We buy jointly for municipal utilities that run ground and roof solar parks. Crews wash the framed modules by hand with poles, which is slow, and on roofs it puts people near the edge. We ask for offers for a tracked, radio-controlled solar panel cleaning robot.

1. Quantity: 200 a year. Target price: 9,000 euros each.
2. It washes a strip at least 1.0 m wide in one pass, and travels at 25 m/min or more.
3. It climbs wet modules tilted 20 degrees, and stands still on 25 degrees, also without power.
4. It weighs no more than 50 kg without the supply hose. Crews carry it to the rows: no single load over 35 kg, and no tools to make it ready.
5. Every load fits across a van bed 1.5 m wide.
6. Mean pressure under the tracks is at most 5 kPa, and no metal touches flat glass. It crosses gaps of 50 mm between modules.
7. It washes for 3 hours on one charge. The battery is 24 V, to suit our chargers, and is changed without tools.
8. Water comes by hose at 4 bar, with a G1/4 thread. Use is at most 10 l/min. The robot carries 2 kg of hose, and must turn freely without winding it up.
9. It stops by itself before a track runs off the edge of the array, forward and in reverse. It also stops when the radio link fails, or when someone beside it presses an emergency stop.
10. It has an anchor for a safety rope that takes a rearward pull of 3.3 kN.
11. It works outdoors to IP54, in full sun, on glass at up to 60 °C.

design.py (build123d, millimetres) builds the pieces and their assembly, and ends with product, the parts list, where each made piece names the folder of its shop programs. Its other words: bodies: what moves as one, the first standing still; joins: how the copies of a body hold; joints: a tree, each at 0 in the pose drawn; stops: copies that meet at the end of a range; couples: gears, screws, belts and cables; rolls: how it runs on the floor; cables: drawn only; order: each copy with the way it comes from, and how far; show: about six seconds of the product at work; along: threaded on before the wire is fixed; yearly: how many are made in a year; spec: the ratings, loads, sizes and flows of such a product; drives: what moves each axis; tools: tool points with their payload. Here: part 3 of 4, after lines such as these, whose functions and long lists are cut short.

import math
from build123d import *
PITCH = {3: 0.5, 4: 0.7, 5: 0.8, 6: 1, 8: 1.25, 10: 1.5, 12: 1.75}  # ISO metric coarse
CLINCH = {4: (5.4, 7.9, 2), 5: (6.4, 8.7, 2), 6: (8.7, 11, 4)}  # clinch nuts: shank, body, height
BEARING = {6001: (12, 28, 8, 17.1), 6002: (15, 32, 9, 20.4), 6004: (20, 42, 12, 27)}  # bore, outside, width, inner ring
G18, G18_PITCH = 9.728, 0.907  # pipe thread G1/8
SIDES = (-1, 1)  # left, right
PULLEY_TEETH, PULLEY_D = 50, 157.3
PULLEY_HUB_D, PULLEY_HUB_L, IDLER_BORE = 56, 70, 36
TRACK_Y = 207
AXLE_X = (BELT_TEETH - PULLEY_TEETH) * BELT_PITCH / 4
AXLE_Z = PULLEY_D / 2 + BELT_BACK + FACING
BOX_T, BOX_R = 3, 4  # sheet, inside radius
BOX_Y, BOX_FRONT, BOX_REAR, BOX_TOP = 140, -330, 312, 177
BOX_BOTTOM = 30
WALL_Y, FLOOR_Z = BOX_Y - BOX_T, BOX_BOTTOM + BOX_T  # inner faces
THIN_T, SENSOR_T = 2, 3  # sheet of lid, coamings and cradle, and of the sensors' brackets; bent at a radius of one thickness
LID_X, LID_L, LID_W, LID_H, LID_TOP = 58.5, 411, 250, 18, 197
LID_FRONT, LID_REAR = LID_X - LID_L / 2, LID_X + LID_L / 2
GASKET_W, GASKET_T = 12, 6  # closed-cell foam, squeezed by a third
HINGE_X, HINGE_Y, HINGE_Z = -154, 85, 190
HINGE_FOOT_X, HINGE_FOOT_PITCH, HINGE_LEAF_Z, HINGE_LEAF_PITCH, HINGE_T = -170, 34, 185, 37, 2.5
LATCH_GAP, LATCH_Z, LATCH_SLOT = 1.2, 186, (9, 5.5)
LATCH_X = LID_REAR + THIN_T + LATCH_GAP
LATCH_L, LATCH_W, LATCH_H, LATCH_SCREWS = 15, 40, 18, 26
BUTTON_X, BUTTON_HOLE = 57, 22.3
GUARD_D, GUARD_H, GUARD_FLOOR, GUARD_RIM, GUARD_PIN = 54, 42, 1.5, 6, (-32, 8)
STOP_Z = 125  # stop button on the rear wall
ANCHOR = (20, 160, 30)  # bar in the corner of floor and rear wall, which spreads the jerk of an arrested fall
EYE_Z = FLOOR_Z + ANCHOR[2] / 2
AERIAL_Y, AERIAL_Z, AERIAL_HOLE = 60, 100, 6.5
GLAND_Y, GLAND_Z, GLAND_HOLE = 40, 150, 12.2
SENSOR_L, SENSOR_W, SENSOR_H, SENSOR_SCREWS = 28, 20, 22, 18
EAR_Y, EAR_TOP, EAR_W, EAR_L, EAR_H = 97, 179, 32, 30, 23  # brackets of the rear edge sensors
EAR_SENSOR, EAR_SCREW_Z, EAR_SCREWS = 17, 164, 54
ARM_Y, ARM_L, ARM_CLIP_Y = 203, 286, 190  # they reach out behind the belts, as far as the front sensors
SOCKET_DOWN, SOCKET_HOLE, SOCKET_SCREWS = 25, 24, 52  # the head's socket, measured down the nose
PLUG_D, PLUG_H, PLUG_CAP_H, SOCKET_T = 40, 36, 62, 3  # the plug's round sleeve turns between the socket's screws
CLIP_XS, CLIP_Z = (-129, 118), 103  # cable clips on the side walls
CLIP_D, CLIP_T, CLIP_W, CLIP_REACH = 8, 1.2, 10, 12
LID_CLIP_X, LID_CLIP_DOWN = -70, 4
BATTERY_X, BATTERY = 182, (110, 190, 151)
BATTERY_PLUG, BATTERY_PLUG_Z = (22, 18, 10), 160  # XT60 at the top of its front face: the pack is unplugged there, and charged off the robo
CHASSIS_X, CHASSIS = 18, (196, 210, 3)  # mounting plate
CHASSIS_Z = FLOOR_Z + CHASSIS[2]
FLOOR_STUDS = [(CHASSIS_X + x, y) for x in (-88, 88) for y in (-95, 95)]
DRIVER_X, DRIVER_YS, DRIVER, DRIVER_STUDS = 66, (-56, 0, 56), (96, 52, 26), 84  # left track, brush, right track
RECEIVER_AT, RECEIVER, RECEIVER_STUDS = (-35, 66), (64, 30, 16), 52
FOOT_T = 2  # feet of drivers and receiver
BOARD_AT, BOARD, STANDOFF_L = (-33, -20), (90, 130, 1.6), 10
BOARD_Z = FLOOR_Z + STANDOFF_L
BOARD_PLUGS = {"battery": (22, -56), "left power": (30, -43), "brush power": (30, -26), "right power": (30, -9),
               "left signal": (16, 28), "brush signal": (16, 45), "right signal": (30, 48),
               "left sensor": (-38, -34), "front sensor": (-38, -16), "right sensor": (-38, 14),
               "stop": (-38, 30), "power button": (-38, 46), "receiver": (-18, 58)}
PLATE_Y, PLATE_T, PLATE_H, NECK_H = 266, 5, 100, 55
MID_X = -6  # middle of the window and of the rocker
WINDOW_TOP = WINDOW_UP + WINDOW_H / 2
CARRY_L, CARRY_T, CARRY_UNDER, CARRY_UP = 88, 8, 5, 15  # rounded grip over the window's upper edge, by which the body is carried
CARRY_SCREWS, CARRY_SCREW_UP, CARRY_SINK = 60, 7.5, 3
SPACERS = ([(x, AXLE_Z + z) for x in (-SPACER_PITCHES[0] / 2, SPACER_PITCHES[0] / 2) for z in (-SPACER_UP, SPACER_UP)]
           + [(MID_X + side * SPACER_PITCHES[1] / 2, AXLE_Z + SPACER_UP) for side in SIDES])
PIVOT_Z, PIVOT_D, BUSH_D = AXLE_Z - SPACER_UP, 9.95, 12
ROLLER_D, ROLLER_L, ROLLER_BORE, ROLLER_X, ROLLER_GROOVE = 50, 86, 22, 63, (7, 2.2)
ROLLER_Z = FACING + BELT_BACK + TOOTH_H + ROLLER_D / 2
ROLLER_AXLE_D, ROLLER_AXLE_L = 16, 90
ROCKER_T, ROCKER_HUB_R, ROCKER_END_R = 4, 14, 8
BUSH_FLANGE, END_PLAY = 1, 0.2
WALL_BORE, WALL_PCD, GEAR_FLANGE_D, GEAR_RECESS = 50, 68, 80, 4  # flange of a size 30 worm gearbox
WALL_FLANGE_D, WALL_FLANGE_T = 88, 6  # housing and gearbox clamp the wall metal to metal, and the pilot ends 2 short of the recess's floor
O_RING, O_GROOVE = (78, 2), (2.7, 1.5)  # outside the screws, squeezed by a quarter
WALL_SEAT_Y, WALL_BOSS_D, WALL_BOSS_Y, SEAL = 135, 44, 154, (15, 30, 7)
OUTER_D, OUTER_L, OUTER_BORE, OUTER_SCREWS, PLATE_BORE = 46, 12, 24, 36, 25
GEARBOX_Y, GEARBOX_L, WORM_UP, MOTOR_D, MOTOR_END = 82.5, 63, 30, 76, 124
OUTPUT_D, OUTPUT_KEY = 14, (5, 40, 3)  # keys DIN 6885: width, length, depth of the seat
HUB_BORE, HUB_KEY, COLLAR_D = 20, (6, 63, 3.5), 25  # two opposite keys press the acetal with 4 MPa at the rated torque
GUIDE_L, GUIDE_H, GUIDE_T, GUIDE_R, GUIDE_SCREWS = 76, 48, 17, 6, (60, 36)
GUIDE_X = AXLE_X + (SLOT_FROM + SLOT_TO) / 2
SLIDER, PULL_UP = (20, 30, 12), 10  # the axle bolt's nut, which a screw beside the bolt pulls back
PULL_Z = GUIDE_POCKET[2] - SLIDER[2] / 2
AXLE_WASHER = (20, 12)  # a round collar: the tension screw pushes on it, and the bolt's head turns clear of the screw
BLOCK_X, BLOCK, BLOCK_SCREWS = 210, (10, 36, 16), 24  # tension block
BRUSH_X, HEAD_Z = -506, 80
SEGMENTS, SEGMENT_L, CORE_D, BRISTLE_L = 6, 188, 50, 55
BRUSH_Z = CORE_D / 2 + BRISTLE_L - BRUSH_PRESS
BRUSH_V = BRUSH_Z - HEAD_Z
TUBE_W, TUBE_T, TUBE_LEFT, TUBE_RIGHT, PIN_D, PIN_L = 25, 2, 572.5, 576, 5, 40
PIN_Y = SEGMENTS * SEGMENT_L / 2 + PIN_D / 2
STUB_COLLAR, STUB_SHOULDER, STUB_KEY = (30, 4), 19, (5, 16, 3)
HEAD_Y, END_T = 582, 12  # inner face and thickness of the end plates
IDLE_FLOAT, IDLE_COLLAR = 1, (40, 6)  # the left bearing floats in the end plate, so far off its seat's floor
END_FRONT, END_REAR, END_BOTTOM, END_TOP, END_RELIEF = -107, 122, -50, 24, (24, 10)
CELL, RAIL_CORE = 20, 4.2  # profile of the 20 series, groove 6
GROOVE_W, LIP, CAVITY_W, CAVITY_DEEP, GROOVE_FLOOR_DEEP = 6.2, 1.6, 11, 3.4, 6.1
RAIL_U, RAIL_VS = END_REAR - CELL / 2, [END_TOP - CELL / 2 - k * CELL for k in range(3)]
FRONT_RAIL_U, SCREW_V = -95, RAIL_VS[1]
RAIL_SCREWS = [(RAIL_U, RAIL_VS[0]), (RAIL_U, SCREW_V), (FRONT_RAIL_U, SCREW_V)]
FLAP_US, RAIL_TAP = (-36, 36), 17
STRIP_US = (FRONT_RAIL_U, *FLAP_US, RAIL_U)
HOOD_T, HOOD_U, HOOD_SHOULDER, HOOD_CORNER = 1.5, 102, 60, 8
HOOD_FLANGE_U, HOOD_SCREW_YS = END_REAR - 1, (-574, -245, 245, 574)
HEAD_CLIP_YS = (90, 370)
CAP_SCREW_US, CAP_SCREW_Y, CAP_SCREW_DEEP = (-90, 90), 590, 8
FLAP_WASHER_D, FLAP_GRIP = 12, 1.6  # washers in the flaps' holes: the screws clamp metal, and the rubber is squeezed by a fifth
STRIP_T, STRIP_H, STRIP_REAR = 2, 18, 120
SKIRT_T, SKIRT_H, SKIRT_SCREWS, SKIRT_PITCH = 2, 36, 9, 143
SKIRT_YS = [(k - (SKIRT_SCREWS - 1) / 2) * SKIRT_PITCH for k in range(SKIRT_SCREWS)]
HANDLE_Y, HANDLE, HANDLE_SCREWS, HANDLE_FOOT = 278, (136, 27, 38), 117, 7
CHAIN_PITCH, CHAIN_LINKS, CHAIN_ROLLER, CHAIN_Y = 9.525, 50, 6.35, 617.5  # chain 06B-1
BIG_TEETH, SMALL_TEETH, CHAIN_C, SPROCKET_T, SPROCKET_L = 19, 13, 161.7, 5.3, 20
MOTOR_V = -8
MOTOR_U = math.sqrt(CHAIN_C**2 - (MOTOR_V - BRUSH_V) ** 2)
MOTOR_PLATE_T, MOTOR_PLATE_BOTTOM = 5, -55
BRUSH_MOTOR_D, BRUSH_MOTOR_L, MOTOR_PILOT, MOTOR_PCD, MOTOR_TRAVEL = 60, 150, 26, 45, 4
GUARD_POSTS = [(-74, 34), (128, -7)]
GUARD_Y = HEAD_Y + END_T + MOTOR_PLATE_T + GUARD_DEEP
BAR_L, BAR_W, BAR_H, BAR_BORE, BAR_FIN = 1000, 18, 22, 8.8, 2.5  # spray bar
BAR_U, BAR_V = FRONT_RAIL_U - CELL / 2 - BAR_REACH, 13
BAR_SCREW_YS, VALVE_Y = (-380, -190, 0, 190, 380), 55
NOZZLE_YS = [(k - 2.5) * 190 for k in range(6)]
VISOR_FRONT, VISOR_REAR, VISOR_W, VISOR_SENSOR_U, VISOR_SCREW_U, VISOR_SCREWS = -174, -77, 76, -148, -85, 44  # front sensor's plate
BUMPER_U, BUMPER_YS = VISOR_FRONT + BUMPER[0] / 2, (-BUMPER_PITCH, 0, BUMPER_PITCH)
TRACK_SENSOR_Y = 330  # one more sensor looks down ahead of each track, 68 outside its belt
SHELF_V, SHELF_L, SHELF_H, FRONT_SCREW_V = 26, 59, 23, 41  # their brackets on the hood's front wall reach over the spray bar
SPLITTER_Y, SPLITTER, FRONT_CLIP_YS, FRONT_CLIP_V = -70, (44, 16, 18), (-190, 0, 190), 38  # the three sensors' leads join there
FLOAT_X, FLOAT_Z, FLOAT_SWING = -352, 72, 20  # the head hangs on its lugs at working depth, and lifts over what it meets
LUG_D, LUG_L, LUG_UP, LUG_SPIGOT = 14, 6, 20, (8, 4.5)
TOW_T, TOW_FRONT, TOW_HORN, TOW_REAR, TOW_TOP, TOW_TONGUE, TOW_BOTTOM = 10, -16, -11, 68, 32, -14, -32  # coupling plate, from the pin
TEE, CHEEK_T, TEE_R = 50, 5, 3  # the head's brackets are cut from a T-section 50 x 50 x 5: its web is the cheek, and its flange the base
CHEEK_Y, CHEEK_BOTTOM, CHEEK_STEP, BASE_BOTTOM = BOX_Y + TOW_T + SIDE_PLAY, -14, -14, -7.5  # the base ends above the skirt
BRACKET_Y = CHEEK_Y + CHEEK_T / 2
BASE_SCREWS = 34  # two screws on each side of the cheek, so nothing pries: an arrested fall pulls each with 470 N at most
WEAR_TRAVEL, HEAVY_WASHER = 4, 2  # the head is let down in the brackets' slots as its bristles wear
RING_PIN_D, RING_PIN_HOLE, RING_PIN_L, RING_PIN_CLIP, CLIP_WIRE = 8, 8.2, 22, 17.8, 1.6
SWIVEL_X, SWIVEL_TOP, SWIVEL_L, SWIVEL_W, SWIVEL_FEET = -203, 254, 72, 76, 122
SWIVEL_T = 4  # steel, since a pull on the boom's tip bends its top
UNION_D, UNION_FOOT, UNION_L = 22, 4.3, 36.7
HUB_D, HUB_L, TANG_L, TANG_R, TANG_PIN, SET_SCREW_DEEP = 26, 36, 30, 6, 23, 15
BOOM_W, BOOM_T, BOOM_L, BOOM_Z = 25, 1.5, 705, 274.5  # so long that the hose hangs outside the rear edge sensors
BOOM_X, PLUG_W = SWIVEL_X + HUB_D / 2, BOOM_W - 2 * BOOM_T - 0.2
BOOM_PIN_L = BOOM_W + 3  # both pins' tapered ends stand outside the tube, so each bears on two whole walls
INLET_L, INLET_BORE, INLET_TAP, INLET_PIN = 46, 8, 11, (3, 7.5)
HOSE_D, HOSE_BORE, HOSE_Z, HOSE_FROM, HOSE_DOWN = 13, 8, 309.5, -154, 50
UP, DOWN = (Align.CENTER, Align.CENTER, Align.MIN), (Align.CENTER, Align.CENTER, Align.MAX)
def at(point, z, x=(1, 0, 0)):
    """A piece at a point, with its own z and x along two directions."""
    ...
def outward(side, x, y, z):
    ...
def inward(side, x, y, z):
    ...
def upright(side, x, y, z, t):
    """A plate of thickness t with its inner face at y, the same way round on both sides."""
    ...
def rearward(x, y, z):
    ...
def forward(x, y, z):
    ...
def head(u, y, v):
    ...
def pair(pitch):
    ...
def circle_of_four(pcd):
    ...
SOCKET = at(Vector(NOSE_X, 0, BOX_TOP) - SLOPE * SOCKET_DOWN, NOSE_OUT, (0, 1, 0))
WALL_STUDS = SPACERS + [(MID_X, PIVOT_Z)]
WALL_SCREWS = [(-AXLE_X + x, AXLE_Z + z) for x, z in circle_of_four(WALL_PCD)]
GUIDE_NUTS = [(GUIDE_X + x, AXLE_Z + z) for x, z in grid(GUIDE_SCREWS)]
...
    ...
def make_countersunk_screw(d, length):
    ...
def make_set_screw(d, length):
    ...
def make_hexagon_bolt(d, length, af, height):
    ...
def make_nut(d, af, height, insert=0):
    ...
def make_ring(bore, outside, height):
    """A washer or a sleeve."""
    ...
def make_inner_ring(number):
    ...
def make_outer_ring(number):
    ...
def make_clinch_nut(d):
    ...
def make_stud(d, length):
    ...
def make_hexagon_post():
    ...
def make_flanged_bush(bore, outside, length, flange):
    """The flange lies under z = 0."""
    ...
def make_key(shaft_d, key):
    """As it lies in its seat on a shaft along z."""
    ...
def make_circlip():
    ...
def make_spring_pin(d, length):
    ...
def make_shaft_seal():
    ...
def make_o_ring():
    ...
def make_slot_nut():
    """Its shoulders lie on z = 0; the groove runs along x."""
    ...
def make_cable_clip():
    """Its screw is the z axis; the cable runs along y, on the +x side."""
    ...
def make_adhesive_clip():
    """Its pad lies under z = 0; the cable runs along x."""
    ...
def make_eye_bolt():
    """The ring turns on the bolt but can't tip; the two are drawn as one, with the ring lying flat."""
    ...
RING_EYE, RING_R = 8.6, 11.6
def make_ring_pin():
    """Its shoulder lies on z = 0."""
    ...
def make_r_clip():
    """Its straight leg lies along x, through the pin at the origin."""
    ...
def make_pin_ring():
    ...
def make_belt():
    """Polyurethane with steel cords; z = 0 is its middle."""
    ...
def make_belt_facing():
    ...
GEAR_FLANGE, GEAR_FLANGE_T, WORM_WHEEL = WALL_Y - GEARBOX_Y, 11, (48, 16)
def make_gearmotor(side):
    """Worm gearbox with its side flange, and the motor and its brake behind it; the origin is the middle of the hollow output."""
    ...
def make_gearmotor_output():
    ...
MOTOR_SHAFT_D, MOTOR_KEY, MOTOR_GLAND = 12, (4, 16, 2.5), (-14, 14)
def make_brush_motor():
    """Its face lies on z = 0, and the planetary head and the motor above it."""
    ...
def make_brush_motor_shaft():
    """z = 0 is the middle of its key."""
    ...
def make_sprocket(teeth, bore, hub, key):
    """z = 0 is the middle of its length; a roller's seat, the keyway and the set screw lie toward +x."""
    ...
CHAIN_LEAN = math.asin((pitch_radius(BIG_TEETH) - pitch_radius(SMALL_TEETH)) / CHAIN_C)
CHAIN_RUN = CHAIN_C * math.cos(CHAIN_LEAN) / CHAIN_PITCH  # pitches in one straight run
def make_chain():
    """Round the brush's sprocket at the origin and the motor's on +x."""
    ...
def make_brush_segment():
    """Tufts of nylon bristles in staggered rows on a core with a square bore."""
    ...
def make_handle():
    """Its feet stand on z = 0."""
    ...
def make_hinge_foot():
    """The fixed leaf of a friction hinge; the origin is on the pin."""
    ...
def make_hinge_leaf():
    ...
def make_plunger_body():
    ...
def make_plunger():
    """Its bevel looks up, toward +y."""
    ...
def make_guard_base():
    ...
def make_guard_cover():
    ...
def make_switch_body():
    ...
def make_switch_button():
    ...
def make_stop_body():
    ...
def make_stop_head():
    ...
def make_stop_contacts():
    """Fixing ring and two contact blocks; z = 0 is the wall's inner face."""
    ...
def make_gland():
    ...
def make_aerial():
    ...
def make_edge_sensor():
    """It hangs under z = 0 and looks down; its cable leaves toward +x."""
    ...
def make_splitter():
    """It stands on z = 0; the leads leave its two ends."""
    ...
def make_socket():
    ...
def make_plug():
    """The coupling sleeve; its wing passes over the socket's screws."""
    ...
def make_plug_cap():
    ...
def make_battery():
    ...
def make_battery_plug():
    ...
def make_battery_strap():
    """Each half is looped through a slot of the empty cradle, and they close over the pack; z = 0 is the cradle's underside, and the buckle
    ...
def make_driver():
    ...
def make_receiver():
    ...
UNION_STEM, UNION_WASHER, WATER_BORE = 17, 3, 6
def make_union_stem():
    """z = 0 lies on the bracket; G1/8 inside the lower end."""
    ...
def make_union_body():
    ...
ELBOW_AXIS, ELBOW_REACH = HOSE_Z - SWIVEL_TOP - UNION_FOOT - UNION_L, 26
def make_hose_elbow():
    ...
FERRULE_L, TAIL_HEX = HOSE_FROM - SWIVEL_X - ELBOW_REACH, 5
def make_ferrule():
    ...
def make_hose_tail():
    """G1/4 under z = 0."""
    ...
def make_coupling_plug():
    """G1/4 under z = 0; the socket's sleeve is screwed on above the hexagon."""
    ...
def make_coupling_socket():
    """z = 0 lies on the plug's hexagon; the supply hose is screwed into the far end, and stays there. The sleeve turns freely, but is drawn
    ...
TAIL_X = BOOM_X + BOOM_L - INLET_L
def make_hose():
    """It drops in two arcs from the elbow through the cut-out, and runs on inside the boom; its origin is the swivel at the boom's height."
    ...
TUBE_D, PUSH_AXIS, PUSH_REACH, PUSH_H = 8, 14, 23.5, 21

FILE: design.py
def make_push_in_elbow():
    with BuildPart() as elbow:
        revolve(stepped(-6, [(G18, 0), (12, PUSH_AXIS + 7)]), Axis.Z)
        add(hexagon(13, 0, 5))
        with Locations(rearward(0, 0, PUSH_AXIS)):
            Cylinder(6.9, PUSH_REACH, align=UP)
            Cylinder(WATER_BORE / 2, PUSH_REACH, align=UP, mode=Mode.SUBTRACT)
        with Locations(rearward(PUSH_REACH, 0, PUSH_AXIS)):
            Hole(TUBE_D / 2 + 0.1, 16)
        with Locations((0, 0, PUSH_AXIS + WATER_BORE / 2)):
            Cylinder(WATER_BORE / 2, 40, align=DOWN, mode=Mode.SUBTRACT)
    return elbow.part


def make_push_in_fitting():
    with BuildPart() as fitting:
        revolve(stepped(-6, [(G18, 0), (13.8, PUSH_H - 2.5), (12, PUSH_H)]), Axis.Z)
        add(hexagon(14, 0, 5))
        with Locations((0, 0, PUSH_H)):
            CounterBoreHole(WATER_BORE / 2, TUBE_D / 2 + 0.1, 16, 40)
    return fitting.part


VALVE_H, VALVE_BALL = 32, 12.5


def make_valve_body():
    """It stands on z = 0 with its male thread below; the stem points to +y."""
    with BuildPart() as body:
        revolve(stepped(-6, [(G18, 0), (16, VALVE_H)]), Axis.Z)
        add(hexagon(17, 0, 5))
        add(hexagon(17, VALVE_H - 9.5, 9.5))
        with Locations(at((0, 0, VALVE_BALL), (0, 1, 0))):
            Cylinder(5, 15.5, align=UP)
            Sphere(4.9, mode=Mode.SUBTRACT)
            Cylinder(2.6, 16, align=UP, mode=Mode.SUBTRACT)
        with Locations((0, 0, VALVE_H)):
            CounterBoreHole(WATER_BORE / 2, G18 / 2, 7.5, 50)
    return body.part


def make_valve_handle():
    """Ball, stem and handle, drawn open."""
    with BuildPart() as handle:
        Sphere(4.8)
        Cylinder(2.5, 16, align=UP, rotation=(-90, 0, 0))
        Hole(WATER_BORE / 2)
        with BuildSketch(Plane.XZ.offset(-15.8)):
            Circle(5)
            SlotOverall(22, 5.5, rotation=90)
        extrude(amount=-9)
    return handle.part


def make_nozzle():
    """A flat fan, G1/8; it sprays along +z."""
    with BuildPart() as nozzle:
        revolve(stepped(-6, [(G18, 0), (10, 12)]), Axis.Z)
        add(hexagon(12, 0, 6))
        with Locations(at((0, 0, -6), (0, 0, -1))):
            CounterBoreHole(0.6, 2.5, 15, 20)
        with Locations((0, 0, 12)):
            Box(12, 1.2, 3, mode=Mode.SUBTRACT)
    return nozzle.part


def make_bar_plug():
    with BuildPart() as plug:
        revolve(stepped(-8, [(G18, 0)]), Axis.Z)
        add(hexagon(5, -4, 4), mode=Mode.SUBTRACT)
    return plug.part


# ================================================================ assembly
LID_INSIDE = LID_TOP - THIN_T
PLATE_OUT = PLATE_Y + PLATE_T
ROCKER_YS = (TRACK_Y - ROLLER_AXLE_L / 2 - ROCKER_T, TRACK_Y + ROLLER_AXLE_L / 2)  # inner faces of a rocker's two plates
ROLLERS = [(side, MID_X + x) for side in SIDES for x in (-ROLLER_X, ROLLER_X)]
END_OUT = HEAD_Y + END_T
FLAP_YS = (END_OUT, GUARD_Y + HOOD_T)  # the left flap lies on the end plate, the right one on the chain guard
CHEEK_OUT, PIN_SEAT = CHEEK_Y + CHEEK_T, CHEEK_Y + CHEEK_T + END_PLAY
CHAIN = at(head(0, CHAIN_Y, BRUSH_V), (0, -1, 0), (MOTOR_U, 0, MOTOR_V - BRUSH_V))
BRUSH = at(head(0, 0, BRUSH_V), (0, -1, 0), (MOTOR_U, 0, MOTOR_V - BRUSH_V)) * Rot(0, 0, 90 - math.degrees(CHAIN_LEAN))
BIG_SPROCKET = BRUSH * Pos(0, 0, -SPROCKET_MIDDLE)
SMALL_SPROCKET = CHAIN * Pos(CHAIN_C, 0, CHAIN_Y - SPROCKET_MIDDLE) * Rot(0, 0, 90 - math.degrees(CHAIN_LEAN) - (math.ceil(CHAIN_RUN) - CHAIN_RUN) * 360 / SMALL_TEETH)
BIG_HUB, SMALL_HUB = 39, 27
BRUSH_BEARINGS = [outward(side, BRUSH_X, y, BRUSH_Z) for side, y in zip(SIDES, (HEAD_Y - IDLE_FLOAT, HEAD_Y))]
UNION = Pos(SWIVEL_X, 0, SWIVEL_TOP)
BATTERY_SOCKET = Vector(BATTERY_X - BATTERY[0] / 2, BOARD_AT[1] + BOARD_PLUGS["battery"][1], BATTERY_PLUG_Z)
POWER_SWITCH = Pos(BUTTON_X, 0, LID_TOP + GUARD_FLOOR)
VALVE = Pos(head(BAR_U, VALVE_Y, BAR_V + BAR_H / 2))
REAR_SENSORS = [at((BOX_REAR + EAR_SENSOR, side * TRACK_SENSOR_Y, EAR_TOP - SENSOR_T), (0, 0, 1), (0, -side, 0)) for side in SIDES]
FRONT_SENSOR = at(head(VISOR_SENSOR_U, 0, HOOD_SHOULDER), (0, 0, 1), (0, 1, 0))
TRACK_SENSORS = [at(head(VISOR_SENSOR_U, side * TRACK_SENSOR_Y, SHELF_V), (0, 0, 1), (0, -side, 0)) for side in SIDES]
SENSORS = REAR_SENSORS + [FRONT_SENSOR] + TRACK_SENSORS
GUIDES = [outward(side, GUIDE_X, BOX_Y, AXLE_Z) for side in SIDES]
WALL_CLIPS = [(side, x) for side in SIDES for x in CLIP_XS]

# Where screws meet the rails' grooves, on the rails' faces
TOP_GROOVE = [at(head(RAIL_U, y, END_TOP), (0, 0, 1), (0, 1, 0)) for y in HOOD_SCREW_YS + HEAD_CLIP_YS]
SKIRT_GROOVE = [rearward(*head(END_REAR, y, RAIL_VS[2])) for y in SKIRT_YS]
BRACKET_GROOVE = [rearward(*head(END_REAR, side * BRACKET_Y + y, v)) for side in SIDES for y in pair(BASE_SCREWS) for v in RAIL_VS[:2]]
HANDLE_GROOVE = [rearward(*head(END_REAR, side * HANDLE_Y + y, RAIL_VS[0])) for side in SIDES for y in pair(HANDLE_SCREWS)]
FRONT_GROOVE = [forward(*head(FRONT_RAIL_U - CELL / 2, y, SCREW_V)) for y in BAR_SCREW_YS]


def above(z):
    return Pos(0, 0, z)


if __name__ == "__main__":
    coaming, sensor, driver, clip, gland = make_coaming(), make_edge_sensor(), make_driver(), make_cable_clip(), make_gland()
    hinge_foot, hinge_leaf, standoff, slot_nut = make_hinge_foot(), make_hinge_leaf(), make_ring(3, 4.2, STANDOFF_L), make_slot_nut()
    belt, facing, drive_pulley, idler_pulley = make_belt(), make_belt_facing(), make_drive_pulley(), make_idler_pulley()

    output, shaft, output_key, hub_key, circlip = make_gearmotor_output(), make_drive_shaft(), make_key(OUTPUT_D, OUTPUT_KEY), make_key(HUB_BORE, HUB_KEY), make_circlip()
    wall_housing, o_ring, seal, outer_housing = make_wall_housing(), make_o_ring(), make_shaft_seal(), make_outer_housing()
    side_plate, spacer, guide, idler_axle, block = make_side_plate(), make_spacer(), make_axle_guide(), make_idler_axle(), make_tension_block()
    pivot, inner_rocker, outer_rocker, rocker_bush = make_rocker_pivot(), make_inner_rocker(), make_outer_rocker(), make_flanged_bush(10, BUSH_D, 7, 18)
    roller, roller_axle, roller_ring, slider = make_roller(), make_roller_axle(), make_ring(12.1, ROLLER_AXLE_D, (ROLLER_AXLE_L - ROLLER_L) / 2), make_axle_slider()
    head_bracket, lug, float_bush, ring_pin, pin_ring = make_head_bracket(), make_stop_lug(), make_float_bush(), make_ring_pin(), make_pin_ring()
    cap, flap_strip, handle, segment, post = make_hood_cap(), make_flap_strip(), make_handle(), make_brush_segment(), make_hexagon_post()
    shelf, adhesive_clip, hand_grip = make_sensor_shelf(), make_adhesive_clip(), make_hand_grip()
    r_clip, nozzle, bar_plug, ferrule = make_r_clip(), make_nozzle(), make_bar_plug(), make_ferrule()
    inner, outer = {n: make_inner_ring(n) for n in BEARING}, {n: make_outer_ring(n) for n in BEARING}
    clinch = {d: make_clinch_nut(d) for d in CLINCH}
    studs = {size: make_stud(*size) for size in ((4, 12), (6, 15))}
    caps = {size: make_cap_screw(*size) for size in ((4, 16), (5, 12), (5, 16), (5, 20), (5, 25), (6, 20), (8, 40))}
    buttons = {size: make_button_screw(*size) for size in ((3, 6), (3, 8), (4, 8), (4, 10), (5, 6), (5, 8), (5, 10), (5, 12), (5, 25), (5, 30), (5, 50))}
    sunk = {size: make_countersunk_screw(*size) for size in ((4, 25), (6, 20))}
    lock_m4, lock_m5, thin_m8, gland_nut = make_nut(4, 7, 3.2, 1.8), make_nut(5, 8, 4.7, 1.5), make_nut(8, 13, 4), make_nut(12, 17, 5)
    axle_bolt, motor_bolt, bolt_washer, large_washer = make_hexagon_bolt(10, 140, 16, 6.4), make_hexagon_bolt(5, 12, 8, 3.5), make_ring(10.5, *AXLE_WASHER), make_ring(5.3, 15, 1.2)
    heavy_washer, flap_washer = make_ring(5.3, 15, HEAVY_WASHER), make_ring(6.4, FLAP_WASHER_D, FLAP_GRIP)

    assembly = Compound(children=[
        # ---- box
        Location() * make_tub(),  # Tub-1
        Location() * make_deck(),  # Deck-1
        *[Location((LID_X, 0, BOX_TOP), turn) * coaming for turn in (0, 180)],  # Coaming
        Location((BATTERY_X, 0, FLOOR_Z), 90) * make_cradle(),  # Battery cradle-1
        Pos(BOX_REAR - BOX_T - ANCHOR[0] / 2, 0, EYE_Z) * make_anchor_bar(),  # Anchor bar-1
        *[outward(side, x, WALL_Y, z) * studs[6, 15] for side in SIDES for x, z in WALL_STUDS],  # Wall stud
        *[Pos(x, y, BOX_BOTTOM) * studs[4, 12] for x, y in FLOOR_STUDS],  # Floor stud
        *[inward(side, x, WALL_Y, z) * clinch[5] for side in SIDES for x, z in GUIDE_NUTS],  # Guide nut
        *[inward(side, x, WALL_Y, z) * clinch[6] for side in SIDES for x, z in TOW_NUTS],  # Coupling nut
        *[at((x, y, BOX_TOP - BOX_T), (0, 0, -1)) * clinch[5] for x, y in SWIVEL_NUTS],  # Swivel nut
        *[at((x, y, BOX_TOP - BOX_T), (0, 0, -1)) * clinch[4] for x, y in HINGE_FEET + LATCH_NUTS],  # Deck nut
        *[forward(BOX_REAR - BOX_T, y, EAR_SCREW_Z) * clinch[4] for y in EAR_SCREW_YS],  # Rear nut
        *[SOCKET * at((x, 0, -BOX_T), (0, 0, -1)) * clinch[4] for x in pair(SOCKET_SCREWS)],  # Nose nut
        # ---- track drives
        Pos(-AXLE_X, -GEARBOX_Y, AXLE_Z) * make_gearmotor(-1),  # Left gearmotor-1
        Pos(-AXLE_X, GEARBOX_Y, AXLE_Z) * make_gearmotor(1),  # Right gearmotor-1
        outward(-1, -AXLE_X, GEARBOX_Y, AXLE_Z) * output,  # Left gearmotor output-1
        outward(1, -AXLE_X, GEARBOX_Y, AXLE_Z) * output,  # Right gearmotor output-1
        *[outward(side, -AXLE_X, BOX_Y + O_GROOVE[1] / 2, AXLE_Z) * o_ring for side in SIDES],  # Housing O-ring
        *[outward(side, -AXLE_X, BOX_Y, AXLE_Z) * wall_housing for side in SIDES],  # Wall housing
        *[outward(side, x, BOX_Y + WALL_FLANGE_T, z) * caps[6, 20] for side in SIDES for x, z in WALL_SCREWS],  # Wall housing screw
        *[outward(side, -AXLE_X, WALL_SEAT_Y, AXLE_Z) * inner[6002] for side in SIDES],  # Wall bearing inner ring
        *[outward(side, -AXLE_X, WALL_SEAT_Y, AXLE_Z) * outer[6002] for side in SIDES],  # Wall bearing outer ring
        *[outward(side, -AXLE_X, WALL_BOSS_Y - SEAL[2], AXLE_Z) * seal for side in SIDES],  # Shaft seal
        *[outward(side, -AXLE_X, 0, AXLE_Z) * shaft for side in SIDES],  # Drive shaft
        *[outward(side, -AXLE_X, GEARBOX_Y, AXLE_Z) * output_key for side in SIDES],  # Gearbox key
        *[outward(side, -AXLE_X, TRACK_Y, AXLE_Z) * Rot(0, 0, turn) * hub_key for side in SIDES for turn in (0, 180)],  # Pulley key
        *[outward(side, -AXLE_X, TRACK_Y, AXLE_Z) * drive_pulley for side in SIDES],  # Drive pulley
        *[outward(side, -AXLE_X, TRACK_Y + PULLEY_HUB_L / 2 + END_PLAY + 0.05, AXLE_Z) * circlip for side in SIDES],  # Pulley circlip
        *[inward(side, -AXLE_X, PLATE_Y, AXLE_Z) * outer_housing for side in SIDES],  # Outer housing
        *[inward(side, -AXLE_X, PLATE_Y, AXLE_Z) * inner[6001] for side in SIDES],  # Plate bearing inner ring
        *[inward(side, -AXLE_X, PLATE_Y, AXLE_Z) * outer[6001] for side in SIDES],  # Plate bearing outer ring
        *[outward(side, x - AXLE_X, PLATE_OUT, AXLE_Z) * caps[4, 16] for side in SIDES for x in pair(OUTER_SCREWS)],  # Outer housing screw
        *[outward(side, -AXLE_X, PLATE_Y, AXLE_Z) * large_washer for side in SIDES],  # Shaft washer
        *[outward(side, -AXLE_X, PLATE_Y + 1.2, AXLE_Z) * caps[5, 12] for side in SIDES],  # Shaft screw
        # ---- idlers
        *[place * guide for place in GUIDES],  # Axle guide
        *[outward(side, x, BOX_Y + GUIDE_T, z) * caps[5, 25] for side in SIDES for x, z in GUIDE_NUTS],  # Guide screw
        *[place * Pos(AXLE_X - GUIDE_X, 0, PULL_Z) * slider for place in GUIDES],  # Axle slider
        *[place * rearward(GUIDE_L / 2, PULL_UP, PULL_Z) * buttons[5, 50] for place in GUIDES],  # Pull screw
        *[outward(side, AXLE_X, 0, AXLE_Z) * idler_axle for side in SIDES],  # Idler axle
        *[outward(side, AXLE_X, TRACK_Y, AXLE_Z) * Rot(0, 0, 4 * 360 / PULLEY_TEETH) * idler_pulley for side in SIDES],  # Idler pulley
        *[at((AXLE_X, side * (TRACK_Y + end * PULLEY_HUB_L / 2), AXLE_Z), (0, -side * end, 0)) * inner[6004] for side in SIDES for end in SIDES],  # Idler bearing inner ring
        *[at((AXLE_X, side * (TRACK_Y + end * PULLEY_HUB_L / 2), AXLE_Z), (0, -side * end, 0)) * outer[6004] for side in SIDES for end in SIDES],  # Idler bearing outer ring
        *[outward(side, AXLE_X, TRACK_Y + PULLEY_HUB_L / 2 + 0.05, AXLE_Z) * circlip for side in SIDES],  # Idler circlip
        *[outward(side, AXLE_X, PLATE_OUT, AXLE_Z) * bolt_washer for side in SIDES],  # Axle washer
        *[outward(side, AXLE_X, PLATE_OUT + AXLE_WASHER[1], AXLE_Z) * Rot(0, 0, 30) * axle_bolt for side in SIDES],  # Axle bolt
        *[outward(side, BLOCK_X, PLATE_OUT, AXLE_Z) * block for side in SIDES],  # Tension block
        *[inward(side, BLOCK_X, PLATE_Y, AXLE_Z + z) * caps[5, 20] for side in SIDES for z in pair(BLOCK_SCREWS)],  # Tension block screw
        *[forward(AXLE_X - AXLE_WASHER[0] / 2 - 40, side * (PLATE_OUT + BLOCK[2] / 2), AXLE_Z) * caps[8, 40] for side in SIDES],  # Tension screw
        *[rearward(BLOCK_X + BLOCK[0] / 2, side * (PLATE_OUT + BLOCK[2] / 2), AXLE_Z) * Rot(0, 0, 30) * thin_m8 for side in SIDES],  # Tension nut
        # ---- track frames, rockers and belts
        *[outward(side, x, BOX_Y, z) * spacer for side in SIDES for x, z in SPACERS],  # Spacer
        *[upright(side, 0, PLATE_Y, AXLE_Z, PLATE_T) * side_plate for side in SIDES],  # Side plate
        *[outward(side, x, PLATE_OUT, z) * caps[5, 16] for side in SIDES for x, z in WALL_STUDS],  # Side plate screw
        *[at((MID_X, side * PLATE_OUT, AXLE_Z + WINDOW_TOP), (side, 0, 0), (0, side, 0)) * hand_grip for side in SIDES],  # Hand grip
        *[outward(side, MID_X + x, PLATE_OUT + CARRY_T - CARRY_SINK, AXLE_Z + WINDOW_TOP + CARRY_SCREW_UP) * buttons[4, 10] for side in SIDES for x in pair(CARRY_SCREWS)],  # Hand grip screw
        *[outward(side, MID_X, BOX_Y, PIVOT_Z) * pivot for side in SIDES],  # Rocker pivot
        *[upright(side, MID_X, ROCKER_YS[0], PIVOT_Z, ROCKER_T) * inner_rocker for side in SIDES],  # Inner rocker
        *[upright(side, MID_X, ROCKER_YS[1], PIVOT_Z, ROCKER_T) * outer_rocker for side in SIDES],  # Outer rocker
        *[at((MID_X, side * (TRACK_Y + end * ROLLER_AXLE_L / 2), PIVOT_Z), (0, side * end, 0)) * rocker_bush for side in SIDES for end in SIDES],  # Rocker bush
        *[outward(side, x, TRACK_Y, ROLLER_Z) * roller_axle for side, x in ROLLERS],  # Roller axle
        *[outward(side, x, TRACK_Y, ROLLER_Z) * roller for side, x in ROLLERS],  # Roller
        *[at((x, side * (TRACK_Y + end * ROLLER_L / 2), ROLLER_Z), (0, -side * end, 0)) * inner[6001] for side, x in ROLLERS for end in SIDES],  # Roller bearing inner ring
        *[at((x, side * (TRACK_Y + end * ROLLER_L / 2), ROLLER_Z), (0, -side * end, 0)) * outer[6001] for side, x in ROLLERS for end in SIDES],  # Roller bearing outer ring
        *[at((x, side * (TRACK_Y + end * ROLLER_L / 2), ROLLER_Z), (0, side * end, 0)) * roller_ring for side, x in ROLLERS for end in SIDES],  # Roller spacer
        *[at((x, side * (TRACK_Y + end * (ROLLER_AXLE_L / 2 + ROCKER_T)), ROLLER_Z), (0, side * end, 0)) * large_washer for side, x in ROLLERS for end in SIDES],  # Roller washer
        *[at((x, side * (TRACK_Y + end * (ROLLER_AXLE_L / 2 + ROCKER_T + 1.2)), ROLLER_Z), (0, side * end, 0)) * buttons[5, 12] for side, x in ROLLERS for end in SIDES],  # Roller screw
        *[outward(side, 0, TRACK_Y, AXLE_Z) * belt for side in SIDES],  # Belt
        *[outward(side, 0, TRACK_Y, AXLE_Z) * facing for side in SIDES],  # Belt facing
        # ---- electrics in the box
        Pos(CHASSIS_X, 0, FLOOR_Z) * make_mounting_plate(),  # Mounting plate-1
        *[Pos(x, y, CHASSIS_Z) * lock_m4 for x, y in FLOOR_STUDS],  # Floor nut
        *[Pos(x, y, FLOOR_Z) * studs[4, 12] for x, y in UNIT_STUDS],  # Unit stud
        *[Pos(x, y, CHASSIS_Z + FOOT_T) * lock_m4 for x, y in UNIT_STUDS],  # Unit nut
        *[Pos(DRIVER_X, y, CHASSIS_Z) * driver for y in DRIVER_YS],  # Motor driver
        Pos(*RECEIVER_AT, CHASSIS_Z) * make_receiver(),  # Receiver-1
        *[Pos(x, y, FLOOR_Z) * standoff for x, y in STANDOFFS],  # Board standoff
        Pos(*BOARD_AT, BOARD_Z) * make_control_board(),  # Control board-1
        *[Pos(x, y, BOARD_Z + BOARD[2]) * buttons[3, 6] for x, y in STANDOFFS],  # Board screw
        Pos(BATTERY_X, 0, FLOOR_Z + THIN_T) * make_battery(),  # Battery-1
        Pos(BATTERY_SOCKET) * make_battery_plug(),  # Battery plug-1
        Pos(BATTERY_X, 0, FLOOR_Z) * make_battery_strap(),  # Battery strap-1
        *[at((x, side * WALL_Y, CLIP_Z), (0, -side, 0), (0, 0, 1)) * clip for side, x in WALL_CLIPS],  # Wall clip
        *[outward(side, x, BOX_Y, CLIP_Z) * buttons[5, 12] for side, x in WALL_CLIPS],  # Wall clip screw
        *[inward(side, x, WALL_Y - 2 * CLIP_T, CLIP_Z) * lock_m5 for side, x in WALL_CLIPS],  # Wall clip nut
        SOCKET * make_socket(),  # Head socket-1
        *[SOCKET * Pos(x, 0, SOCKET_T) * buttons[4, 10] for x in pair(SOCKET_SCREWS)],  # Socket screw
        SOCKET * make_plug(),  # Head plug-1
        SOCKET * make_plug_cap(),  # Head plug cap-1
        # ---- rear wall
        rearward(BOX_REAR, 0, STOP_Z) * make_stop_body(),  # Stop button body-1
        rearward(BOX_REAR, 0, STOP_Z) * make_stop_head(),  # Stop button head-1
        rearward(BOX_REAR - BOX_T, 0, STOP_Z) * make_stop_contacts(),  # Stop button contacts-1
        rearward(BOX_REAR, 0, EYE_Z) * make_eye_bolt(),  # Rope eye-1
        rearward(BOX_REAR, AERIAL_Y, AERIAL_Z) * make_aerial(),  # Aerial-1
        forward(BOX_REAR - BOX_T, AERIAL_Y, AERIAL_Z) * make_nut(6.35, 9, 2.5),  # Aerial nut-1
        *[rearward(BOX_REAR, side * GLAND_Y, GLAND_Z) * gland for side in SIDES],  # Cable gland
        *[forward(BOX_REAR - BOX_T, side * GLAND_Y, GLAND_Z) * gland_nut for side in SIDES],  # Gland nut
        Pos(BOX_REAR, -ARM_Y, EAR_TOP) * make_left_sensor_bracket(),  # Left sensor bracket-1
        Pos(BOX_REAR, ARM_Y, EAR_TOP) * make_right_sensor_bracket(),  # Right sensor bracket-1
        *[at((BOX_REAR + EAR_SENSOR, side * ARM_CLIP_Y, EAR_TOP - SENSOR_T), (0, 0, 1), (0, 1, 0)) * adhesive_clip for side in SIDES],  # Rear clip
        *[rearward(BOX_REAR + SENSOR_T, y, EAR_SCREW_Z) * buttons[4, 10] for y in EAR_SCREW_YS],  # Sensor bracket screw
        *[place * sensor for place in SENSORS],  # Edge sensor
        *[place * Pos(x, 0, SENSOR_T) * buttons[3, 8] for place in SENSORS for x in pair(SENSOR_SCREWS)],  # Sensor screw
        # ---- lid
        Pos(LID_X, 0, LID_TOP) * make_lid(),  # Lid-1
        Pos(LID_REAR, 0, LID_TOP) * make_grip(),  # Lid grip-1
        Pos(LID_X, 0, LID_INSIDE - GASKET_T) * make_lid_gasket(),  # Lid gasket-1
        Pos(LID_CLIP_X, 0, LID_INSIDE) * adhesive_clip,  # Lid clip-1
        *[rearward(LID_FRONT + THIN_T, y, HINGE_LEAF_Z) * clinch[4] for y in HINGE_LEAF_YS],  # Lid nut
        *[Pos(HINGE_X, side * HINGE_Y, HINGE_Z) * hinge_foot for side in SIDES],  # Hinge foot
        *[Pos(HINGE_X, side * HINGE_Y, HINGE_Z) * hinge_leaf for side in SIDES],  # Hinge leaf
        *[Pos(x, y, BOX_TOP + HINGE_T) * buttons[4, 8] for x, y in HINGE_FEET],  # Hinge foot screw
        *[forward(LID_FRONT - HINGE_T, y, HINGE_LEAF_Z) * buttons[4, 8] for y in HINGE_LEAF_YS],  # Hinge leaf screw
        Pos(LATCH_X + LATCH_L / 2, 0, BOX_TOP) * make_latch_block(),  # Latch block-1
        *[Pos(x, y, BOX_TOP + LATCH_H) * sunk[4, 25] for x, y in LATCH_NUTS],  # Latch screw
        rearward(LATCH_X + LATCH_L, 0, LATCH_Z) * make_plunger_body(),  # Latch body-1
        rearward(LATCH_X + LATCH_L, 0, LATCH_Z) * make_plunger(),  # Latch plunger-1
        Pos(BUTTON_X, 0, LID_TOP) * make_guard_base(),  # Guard base-1
        Pos(BUTTON_X, 0, LID_TOP) * make_guard_cover(),  # Guard cover-1
        POWER_SWITCH * make_switch_body(),  # Power switch-1
        POWER_SWITCH * make_switch_button(),  # Power button-1
        at((BUTTON_X, 0, LID_INSIDE), (0, 0, -1)) * make_nut(22, 25, 3),  # Power switch nut-1
        # ---- hose boom
        Pos(SWIVEL_X, 0, BOX_TOP) * make_swivel_bracket(),  # Swivel bracket-1
        *[Pos(x, y, BOX_TOP + SWIVEL_T) * buttons[5, 10] for x, y in SWIVEL_NUTS],  # Swivel screw
        UNION * make_union_stem(),  # Union stem-1
        UNION * make_union_body(),  # Union body-1
        UNION * at((0, 0, -SWIVEL_T), (0, 0, -1)) * make_ring(17, 50, UNION_WASHER),  # Union washer-1
        UNION * at((0, 0, -SWIVEL_T - UNION_WASHER), (0, 0, -1)) * make_nut(16, 24, 8),  # Union nut-1
        UNION * at((0, 0, -UNION_STEM), (0, 0, -1), (-1, 0, 0)) * make_push_in_elbow(),  # Push-in elbow-1
        Pos(SWIVEL_X, 0, BOOM_Z) * make_boom_hub(),  # Boom hub-1
        rearward(SWIVEL_X + UNION_D / 2 + 10, 0, BOOM_Z) * make_set_screw(6, 10),  # Hub set screw-1
        Pos(BOOM_X, 0, BOOM_Z) * make_boom(),  # Boom-1
        Pos(BOOM_X + TANG_PIN, 0, BOOM_Z) * make_spring_pin(PIN_D, BOOM_PIN_L),  # Boom pin-1
        Pos(TAIL_X + INLET_L / 2, 0, BOOM_Z) * make_inlet_block(),  # Inlet block-1
        Pos(TAIL_X + INLET_L / 2, INLET_PIN[1], BOOM_Z) * make_spring_pin(INLET_PIN[0], BOOM_PIN_L),  # Inlet pin-1
        rearward(BOOM_X + BOOM_L, 0, BOOM_Z) * make_coupling_plug(),  # Coupling plug-1
        rearward(BOOM_X + BOOM_L + TAIL_HEX, 0, BOOM_Z) * make_coupling_socket(),  # Coupling socket-1
        forward(TAIL_X, 0, BOOM_Z) * make_hose_tail(),  # Hose tail-1
        UNION * above(UNION_FOOT + UNION_L) * make_hose_elbow(),  # Hose elbow-1
        *[place * ferrule for place in (rearward(SWIVEL_X + ELBOW_REACH, 0, HOSE_Z), forward(TAIL_X - TAIL_HEX, 0, BOOM_Z))],  # Hose ferrule
        Pos(SWIVEL_X, 0, BOOM_Z) * make_hose(),  # Hose-1
        # ---- coupling
        at((FLOAT_X, -BOX_Y, FLOAT_Z), (0, -1, 0)) * make_left_coupling_plate(),  # Left coupling plate-1
        at((FLOAT_X, BOX_Y, FLOAT_Z), (0, -1, 0)) * make_right_coupling_plate(),  # Right coupling plate-1
        *[outward(side, x, BOX_Y + TOW_T, z) * sunk[6, 20] for side in SIDES for x, z in TOW_NUTS],  # Coupling screw
        *[outward(side, FLOAT_X, PIN_SEAT, FLOAT_Z) * ring_pin for side in SIDES],  # Ring pin
        *[outward(side, FLOAT_X, PIN_SEAT + RING_EYE, FLOAT_Z - RING_R - 0.3) * pin_ring for side in SIDES],  # Pin ring
        *[at((FLOAT_X, side * (PIN_SEAT - RING_PIN_CLIP), FLOAT_Z), (0, -1, 0), (0, 0, -1)) * r_clip for side in SIDES],  # R-clip
        *[Pos(FLOAT_X, side * BRACKET_Y, FLOAT_Z) * head_bracket for side in SIDES],  # Head bracket
        *[inward(side, FLOAT_X, CHEEK_Y, FLOAT_Z) * float_bush for side in SIDES],  # Float bush
        *[inward(side, FLOAT_X, CHEEK_Y, FLOAT_Z + LUG_UP) * lug for side in SIDES],  # Stop lug
        *[outward(side, FLOAT_X, CHEEK_OUT, FLOAT_Z + LUG_UP) * heavy_washer for side in SIDES],  # Lug washer
        *[outward(side, FLOAT_X, CHEEK_OUT + HEAVY_WASHER, FLOAT_Z + LUG_UP) * caps[5, 12] for side in SIDES],  # Lug screw
        *[place * above(CHEEK_T) * heavy_washer for place in BRACKET_GROOVE],  # Head bracket washer
        *[place * above(CHEEK_T + HEAVY_WASHER) * buttons[5, 12] for place in BRACKET_GROOVE],  # Head bracket screw
        # ---- brush head
        at(head(RAIL_U, 0, RAIL_VS[1]), (0, -1, 0)) * make_rear_rail(),  # Rear rail-1
        at(head(FRONT_RAIL_U, 0, SCREW_V), (0, -1, 0)) * make_front_rail(),  # Front rail-1
        *[place * above(-LIP) * slot_nut for place in TOP_GROOVE + SKIRT_GROOVE + BRACKET_GROOVE + HANDLE_GROOVE + FRONT_GROOVE],  # Slot nut
        at(head(0, -HEAD_Y, 0), (0, -1, 0)) * make_left_end_plate(),  # Left end plate-1
        at(head(0, HEAD_Y, 0), (0, -1, 0)) * make_right_end_plate(),  # Right end plate-1
        *[place * inner[6002] for place in BRUSH_BEARINGS],  # Brush bearing inner ring
        *[place * outer[6002] for place in BRUSH_BEARINGS],  # Brush bearing outer ring
        BRUSH * make_brush_tube(),  # Brush tube-1
        BRUSH * above(TUBE_LEFT) * make_idle_stub(),  # Idle stub-1
        BRUSH * Rot(180, 0, 0) * above(TUBE_RIGHT) * make_drive_stub(),  # Drive stub-1
        BRUSH * rearward(0, 0, -PIN_Y) * make_spring_pin(PIN_D, PIN_L),  # Brush pin-1
        *[BRUSH * above(((SEGMENTS - 1) / 2 - k) * SEGMENT_L) * segment for k in range(SEGMENTS)],  # Brush segment
        BRUSH * above(SEGMENTS * SEGMENT_L / 2 - 1) * make_brush_buffer(),  # Brush buffer-1
        at(head(0, END_OUT + MOTOR_PLATE_T, 0), (0, -1, 0)) * make_motor_plate(),  # Motor plate-1
        at(head(RAIL_U, -END_OUT, RAIL_VS[0]), (0, -1, 0)) * buttons[5, 25],  # Upper rail screw-1
        *[at(head(u, -END_OUT - FLAP_GRIP - STRIP_T, v), (0, -1, 0)) * buttons[5, 30] for u, v in RAIL_SCREWS[1:]],  # Left rail screw
        *[at(head(u, END_OUT + MOTOR_PLATE_T, v), (0, 1, 0)) * buttons[5, 30] for u, v in RAIL_SCREWS],  # Right rail screw
        *[at(head(u, END_OUT + MOTOR_PLATE_T, SCREW_V), (0, 1, 0)) * buttons[5, 12] for u in FLAP_US],  # Motor plate screw
        at(head(MOTOR_U, END_OUT, MOTOR_V), (0, -1, 0)) * make_brush_motor(),  # Brush motor-1
        SMALL_SPROCKET * make_brush_motor_shaft(),  # Brush motor shaft-1
        *[at(head(u, END_OUT + MOTOR_PLATE_T, v), (0, 1, 0)) * motor_bolt for u, v in MOTOR_SCREWS],  # Brush motor screw
        SMALL_SPROCKET * make_sprocket(SMALL_TEETH, MOTOR_SHAFT_D, SMALL_HUB, MOTOR_KEY),  # Motor sprocket-1
        SMALL_SPROCKET * rearward(SMALL_HUB / 2, 0, 3) * make_set_screw(5, 6),  # Motor sprocket screw-1
        BIG_SPROCKET * make_key(BEARING[6002][0], STUB_KEY),  # Brush key-1
        BIG_SPROCKET * make_sprocket(BIG_TEETH, BEARING[6002][0], BIG_HUB, STUB_KEY),  # Brush sprocket-1
        BIG_SPROCKET * rearward(BIG_HUB / 2, 0, 3) * make_set_screw(5, 10),  # Brush sprocket screw-1

        CHAIN * make_chain(),  # Chain-1
        *[at(head(u, END_OUT + MOTOR_PLATE_T, v), (0, 1, 0)) * post for u, v in GUARD_POSTS],  # Guard post
        at(head(0, GUARD_Y + HOOD_T, 0), (0, -1, 0)) * make_chain_guard(),  # Chain guard-1
        *[at(head(u, GUARD_Y + HOOD_T, v), (0, 1, 0)) * buttons[5, 8] for u, v in GUARD_POSTS],  # Chain guard screw
        *[at(head(u, GUARD_Y, SCREW_V), (0, -1, 0)) * clinch[5] for u in STRIP_US],  # Chain guard nut
        Pos(head(0, 0, 0)) * make_hood(),  # Hood-1
        *[Location(head(0, side * HEAD_Y, 0), 90 - 90 * side) * cap for side in SIDES],  # Hood cap
        *[at(head(VISOR_SCREW_U, y, HOOD_SHOULDER - HOOD_T), (0, 0, -1)) * clinch[4] for y in pair(VISOR_SCREWS)],  # Hood nut
        *[rearward(*head(HOOD_T - HOOD_U, y, FRONT_SCREW_V)) * clinch[4] for y in FRONT_SCREW_YS],  # Hood nut
        *[place * above(HOOD_T) * buttons[5, 6] for place in TOP_GROOVE[:len(HOOD_SCREW_YS)]],  # Hood screw
        *[Pos(head(u, side * CAP_SCREW_Y, END_TOP + HOOD_T)) * buttons[3, 8] for side in SIDES for u in CAP_SCREW_US],  # Hood cap screw
        *[Pos(head(RAIL_U, y, END_TOP + HOOD_T)) * clip for y in HEAD_CLIP_YS],  # Head clip
        *[Pos(head(RAIL_U, y, END_TOP + HOOD_T + 2 * CLIP_T)) * buttons[5, 8] for y in HEAD_CLIP_YS],  # Head clip screw
        Pos(head(0, -FLAP_YS[0], 0)) * make_left_flap(),  # Left flap-1
        Pos(head(0, FLAP_YS[1], 0)) * make_right_flap(),  # Right flap-1
        *[at(head(u, side * y, SCREW_V), (0, side, 0)) * flap_washer for side, y in zip(SIDES, FLAP_YS) for u in STRIP_US],  # Flap washer
        *[upright(side, BRUSH_X, y + FLAP_GRIP, HEAD_Z + SCREW_V, STRIP_T) * flap_strip for side, y in zip(SIDES, FLAP_YS)],  # Flap strip
        *[at(head(u, -FLAP_YS[0] - FLAP_GRIP - STRIP_T, SCREW_V), (0, -1, 0)) * buttons[5, 12] for u in FLAP_US],  # Left flap screw
        *[at(head(u, FLAP_YS[1] + FLAP_GRIP + STRIP_T, SCREW_V), (0, 1, 0)) * buttons[5, 8] for u in STRIP_US],  # Right flap screw
        rearward(*head(END_REAR, 0, RAIL_VS[2])) * make_skirt(),  # Skirt-1
        rearward(*head(END_REAR + SKIRT_T, 0, RAIL_VS[2])) * make_skirt_strip(),  # Skirt strip-1
        *[place * above(SKIRT_T + STRIP_T) * buttons[5, 8] for place in SKIRT_GROOVE],  # Skirt screw
        *[rearward(*head(END_REAR, side * HANDLE_Y, RAIL_VS[0])) * handle for side in SIDES],  # Handle
        *[place * above(HANDLE_FOOT) * caps[5, 12] for place in HANDLE_GROOVE],  # Handle screw
        Pos(head(0, 0, HOOD_SHOULDER)) * make_sensor_plate(),  # Sensor plate-1
        *[Pos(head(VISOR_SCREW_U, y, HOOD_SHOULDER + SENSOR_T)) * buttons[4, 8] for y in pair(VISOR_SCREWS)],  # Sensor plate screw
        Pos(head(BUMPER_U, 0, HOOD_SHOULDER)) * make_bumper_strip(),  # Bumper strip-1
        *[Pos(head(BUMPER_U, y, HOOD_SHOULDER + SENSOR_T)) * buttons[3, 6] for y in BUMPER_YS],  # Bumper screw
        *[Pos(head(-HOOD_U, side * TRACK_SENSOR_Y, SHELF_V)) * shelf for side in SIDES],  # Sensor shelf
        forward(*head(-HOOD_U, SPLITTER_Y, FRONT_SCREW_V)) * make_splitter(),  # Lead splitter-1
        *[forward(*head(-HOOD_U - SENSOR_T, y, FRONT_SCREW_V)) * buttons[4, 8] for y in FRONT_SCREW_YS],  # Hood front screw
        *[rearward(*head(-HOOD_U, y, FRONT_CLIP_V)) * adhesive_clip for y in FRONT_CLIP_YS],  # Hood clip
        # ---- spray bar
        at(head(BAR_U, 0, BAR_V), (0, -1, 0)) * make_spray_bar(),  # Spray bar-1
        *[place * above(BAR_FIN) * buttons[5, 8] for place in FRONT_GROOVE],  # Spray bar screw
        *[at(head(BAR_U, side * BAR_L / 2, BAR_V), (0, side, 0)) * bar_plug for side in SIDES],  # Bar plug
        *[at(head(BAR_U, y, BAR_V - BAR_H / 2), (0, 0, -1), (0, 1, 0)) * nozzle for y in NOZZLE_YS],  # Nozzle
        VALVE * make_valve_body(),  # Valve body-1
        VALVE * above(VALVE_BALL) * make_valve_handle(),  # Valve handle-1
        VALVE * above(VALVE_H) * make_push_in_fitting(),  # Push-in fitting-1
    ])


# ================================================================ product
def copies(name, last, first=1):
    return [f"{name}-{k}" for k in range(first, last + 1)]


def share(name, count, k):
    """The k-th lot of so many copies: those of one side, or of one roller."""
    return copies(name, (k + 1) * count, k * count + 1)


def ones(*names):
    return [f"{name}-1" for name in names]


def made(name, material, finish, **more):
    return {name: {"folder": name.lower().replace(" ", "_"), "material": material, "finish": finish, **more}}


def standard(size, *names):
    return {name: {"bought": size, "finish": "stainless steel"} for name in names}


def bought(name, what, material, finish, grams, *threads, **more):
    return {name: {"bought": what, "material": material, "finish": finish, "grams": grams, **({"threads": list(threads)} if threads else {}), **more}}


def thread(male, d, start, end, pitch=None):
    """A thread between two points, or between two heights on the piece's z axis."""
    start, end = ([0, 0, p] if isinstance(p, (int, float)) else list(p) for p in (start, end))
    return {"male": male, "d": d, "pitch": pitch or PITCH[d], "from": start, "to": end}


def gearmotor(hand, side):
    what = f"worm gearbox size 30, 50:1, with brushless motor 24 V 120 W, Hall sensors and spring brake 0.5 N m; flange 80 on the {hand.lower()}, pilot 50, 4 x M6 on 68"
    holes = [thread(False, 6, (x, side * GEAR_FLANGE, z), (x, side * (GEAR_FLANGE - GEAR_FLANGE_T), z)) for x, z in circle_of_four(WALL_PCD)]
    return {**bought(f"{hand} gearmotor", what, "aluminium A380", "grey paint", 2750, *holes), **bought(f"{hand} gearmotor output", what, "steel C45", "steel", 160)}


def bearing(name, number):
    # bought in stainless steel, with rubber seals on both sides
    return {f"{name} {ring} ring": {"bought": f"BEARING {number}"} for ring in ("inner", "outer")}


SHEET, PLATE, PROFILE, STAINLESS, ACETAL = "aluminium 5052-H32", "aluminium 6061-T6", "aluminium 6063-T6", "stainless steel 303", "acetal (POM)"
BLACK, YELLOW, BRIGHT, DARK, WHITE = "#1b1c1e paint", "#e6a21c paint", "#b9bcbd aluminium", "#2c2d2f paint", "#eeeee6 plastic"
ANODISED = "#1b1c1e anodised"
# The facing is bought to a friction of 0.7 on wet glass: standing on 25 degrees with the hose's drag takes 0.52, climbing 20 against the brush 0.57
BELT_NAME = "timing belt T10, 110 wide, endless, 1440 long, with guide K6 and 4 mm wet-grip facing of open-cell sponge rubber, rough top, 30 Shore A"
BRUSH_MOTOR_NAME = "planetary gearbox 7:1 with brushless motor 24 V 150 W and Hall sensors, IP65"
PLUG_NAME = "cable plug with screw coupling, 3 poles of 16 A and 10 of 5 A, IP67"
STOP_NAME = "emergency stop for a 22 mm hole, red head of 40, twist release, 2 NC, IP65"
SWITCH_NAME = "stainless latching push switch for a 22 mm hole, 5 A, IP67"
UNION_NAME = "hose boom swivel G1/8, stem 16 in two plain bearings for 40 N m, bulkhead thread M16 x 1.5, 10 bar"
HOSE_NAME = "water hose 8 x 13, 10 bar, with crimped tail G1/4, and swivel nut on an elbow G1/8"
COUPLING_NAME = "quick coupling for water, joined by a knurled sleeve M16 x 1.5, plug with male G1/4 and socket with female G1/4, bore 6, 10 bar, without valve"
VALVE_NAME = "compact ball valve G1/8, male and female, bore 6, 15 bar"
PIN_NAME = "clevis pin 8 x 22 with pull ring and cross hole, stainless"
HINGE_NAME, LATCH_NAME, GUARD_NAME = "torque hinge 48 wide, 2.5 N m, for M4", "spring latch M10x1, bevelled pin 5 that can't turn, travel 5", "clear flip guard for 22 mm buttons, with gasket"
BATTERY_NAME = "lithium-ion battery pack 24 V 30 Ah, 50 A peak, with protection board, thermistor, carrying bar and XT60 plug"
PAD_CLIP_NAME = "self-adhesive cable clip for 4 mm, pad 16 x 16, outdoor grade"
AERIAL_NAME, GLAND_NAME = "stub aerial 2.4 GHz with bulkhead socket", "cable gland M12 x 1.5, cable 3 to 6.5 mm, nylon, IP68"

PIECES = {
    **made("Tub", SHEET, BLACK), **made("Deck", SHEET, BLACK), **made("Coaming", SHEET, BLACK), **made("Battery cradle", SHEET, BLACK),
    **made("Lid", SHEET, YELLOW), **made("Lid grip", SHEET, YELLOW), **made("Lid gasket", "foam", "black rubber"), **made("Anchor bar", PLATE, BLACK),
    **made("Latch block", PLATE, ANODISED), **made("Left sensor bracket", SHEET, BLACK), **made("Right sensor bracket", SHEET, BLACK), **made("Mounting plate", SHEET, "aluminium"),
    **made("Control board", "FR4", "green"),
    **made("Drive pulley", ACETAL, WHITE), **made("Idler pulley", ACETAL, WHITE), **made("Roller", ACETAL, WHITE),
    **made("Drive shaft", STAINLESS, "stainless steel"), **made("Idler axle", STAINLESS, "stainless steel"),
    **made("Wall housing", PLATE, ANODISED), **made("Outer housing", PLATE, BRIGHT),
    **made("Side plate", PLATE, BRIGHT), **made("Hand grip", ACETAL, "black plastic"), **made("Spacer", PLATE, ANODISED), **made("Rocker pivot", PLATE, ANODISED),
    **made("Inner rocker", PLATE, ANODISED), **made("Outer rocker", PLATE, ANODISED), **made("Roller axle", PLATE, BRIGHT),
    **made("Axle guide", PLATE, ANODISED), **made("Axle slider", STAINLESS, "stainless steel"), **made("Tension block", PLATE, BRIGHT),
    **made("Left coupling plate", PLATE, ANODISED), **made("Right coupling plate", PLATE, ANODISED),
    **made("Head bracket", PROFILE, BRIGHT), **made("Stop lug", STAINLESS, "stainless steel"), **made("Float bush", "phosphor bronze", "bronze"),
    **made("Rear rail", PROFILE, BRIGHT), **made("Front rail", PROFILE, BRIGHT), **made("Spray bar", PROFILE, BRIGHT),
    **made("Left end plate", PLATE, ANODISED), **made("Right end plate", PLATE, ANODISED), **made("Motor plate", PLATE, ANODISED),
    **made("Hood", SHEET, DARK), **made("Hood cap", SHEET, DARK), **made("Chain guard", SHEET, DARK), **made("Sensor plate", SHEET, DARK), **made("Sensor shelf", SHEET, DARK),
    **made("Bumper strip", "stainless steel 304", "stainless steel"),
    **made("Left flap", "rubber EPDM", "black plastic"), **made("Right flap", "rubber EPDM", "black plastic"), **made("Flap strip", SHEET, BLACK),
    **made("Skirt", "rubber EPDM", "black rubber"), **made("Skirt strip", PROFILE, BLACK),
    **made("Brush tube", PROFILE, "aluminium"), **made("Idle stub", STAINLESS, "stainless steel"), **made("Drive stub", STAINLESS, "stainless steel"), **made("Brush buffer", "foam", "black rubber"),
    **made("Swivel bracket", "structural steel S355", BLACK), **made("Boom hub", PLATE, BRIGHT), **made("Boom", PROFILE, BRIGHT), **made("Inlet block", PLATE, BRIGHT),

    **gearmotor("Left", -1), **gearmotor("Right", 1),
    **bought("Belt", BELT_NAME, "TPU", WHITE, 760, flexible=True), **bought("Belt facing", BELT_NAME, "rubber NR", "black rubber", 450, flexible=True),
    **bought("Brush motor", BRUSH_MOTOR_NAME, "aluminium A380", "black paint", 1650, *[thread(False, 5, (x, y, 0), (x, y, 10)) for x, y in circle_of_four(MOTOR_PCD)]),
    **bought("Brush motor shaft", BRUSH_MOTOR_NAME, "steel C45", "steel", 50),
    **bought("Motor sprocket", "sprocket 06B-1, 13 teeth, bore 12, keyway 4, stainless", "stainless steel 304", "steel", 90, thread(False, 5, (SMALL_HUB / 2, 0, 3), (7.8, 0, 3))),
    **bought("Brush sprocket", "sprocket 06B-1, 19 teeth, bore 15, keyway 5, stainless", "stainless steel 304", "steel", 210, thread(False, 5, (BIG_HUB / 2, 0, 3), (9.8, 0, 3))),
    **bought("Chain", "roller chain 06B-1, simplex, 50 pitches, stainless", "stainless steel 304", "steel", 195, flexible=True),
    **bought("Brush segment", "roller brush segment, 188 long, soft nylon bristles of 55 on a glass-filled PP core of 50, square bore 25", "PP-GF30", "#e8e4d8 plastic", 290),
    **bearing("Wall bearing", 6002), **bearing("Plate bearing", 6001), **bearing("Idler bearing", 6004), **bearing("Roller bearing", 6001), **bearing("Brush bearing", 6002),
    **bought("Shaft seal", "rotary shaft seal 15 x 30 x 7, type AS, nbr", "rubber NBR", "black rubber", 8),
    "Housing O-ring": {"bought": "ORING 78x2", "material": "rubber NBR", "finish": "black rubber"},
    **bought("Rocker bush", "self-lubricating plastic bush with flange, 10 x 12 x 7", "PA6", "dark grey plastic", 0.6),
    **bought("Gearbox key", "parallel key DIN6885 A 5 x 5 x 40, stainless", "stainless steel 304", "steel", 8),
    **bought("Pulley key", "parallel key DIN6885 A 6 x 6 x 63, stainless", "stainless steel 304", "steel", 18),
    **bought("Brush key", "parallel key DIN6885 A 5 x 5 x 16, stainless", "stainless steel 304", "steel", 3),
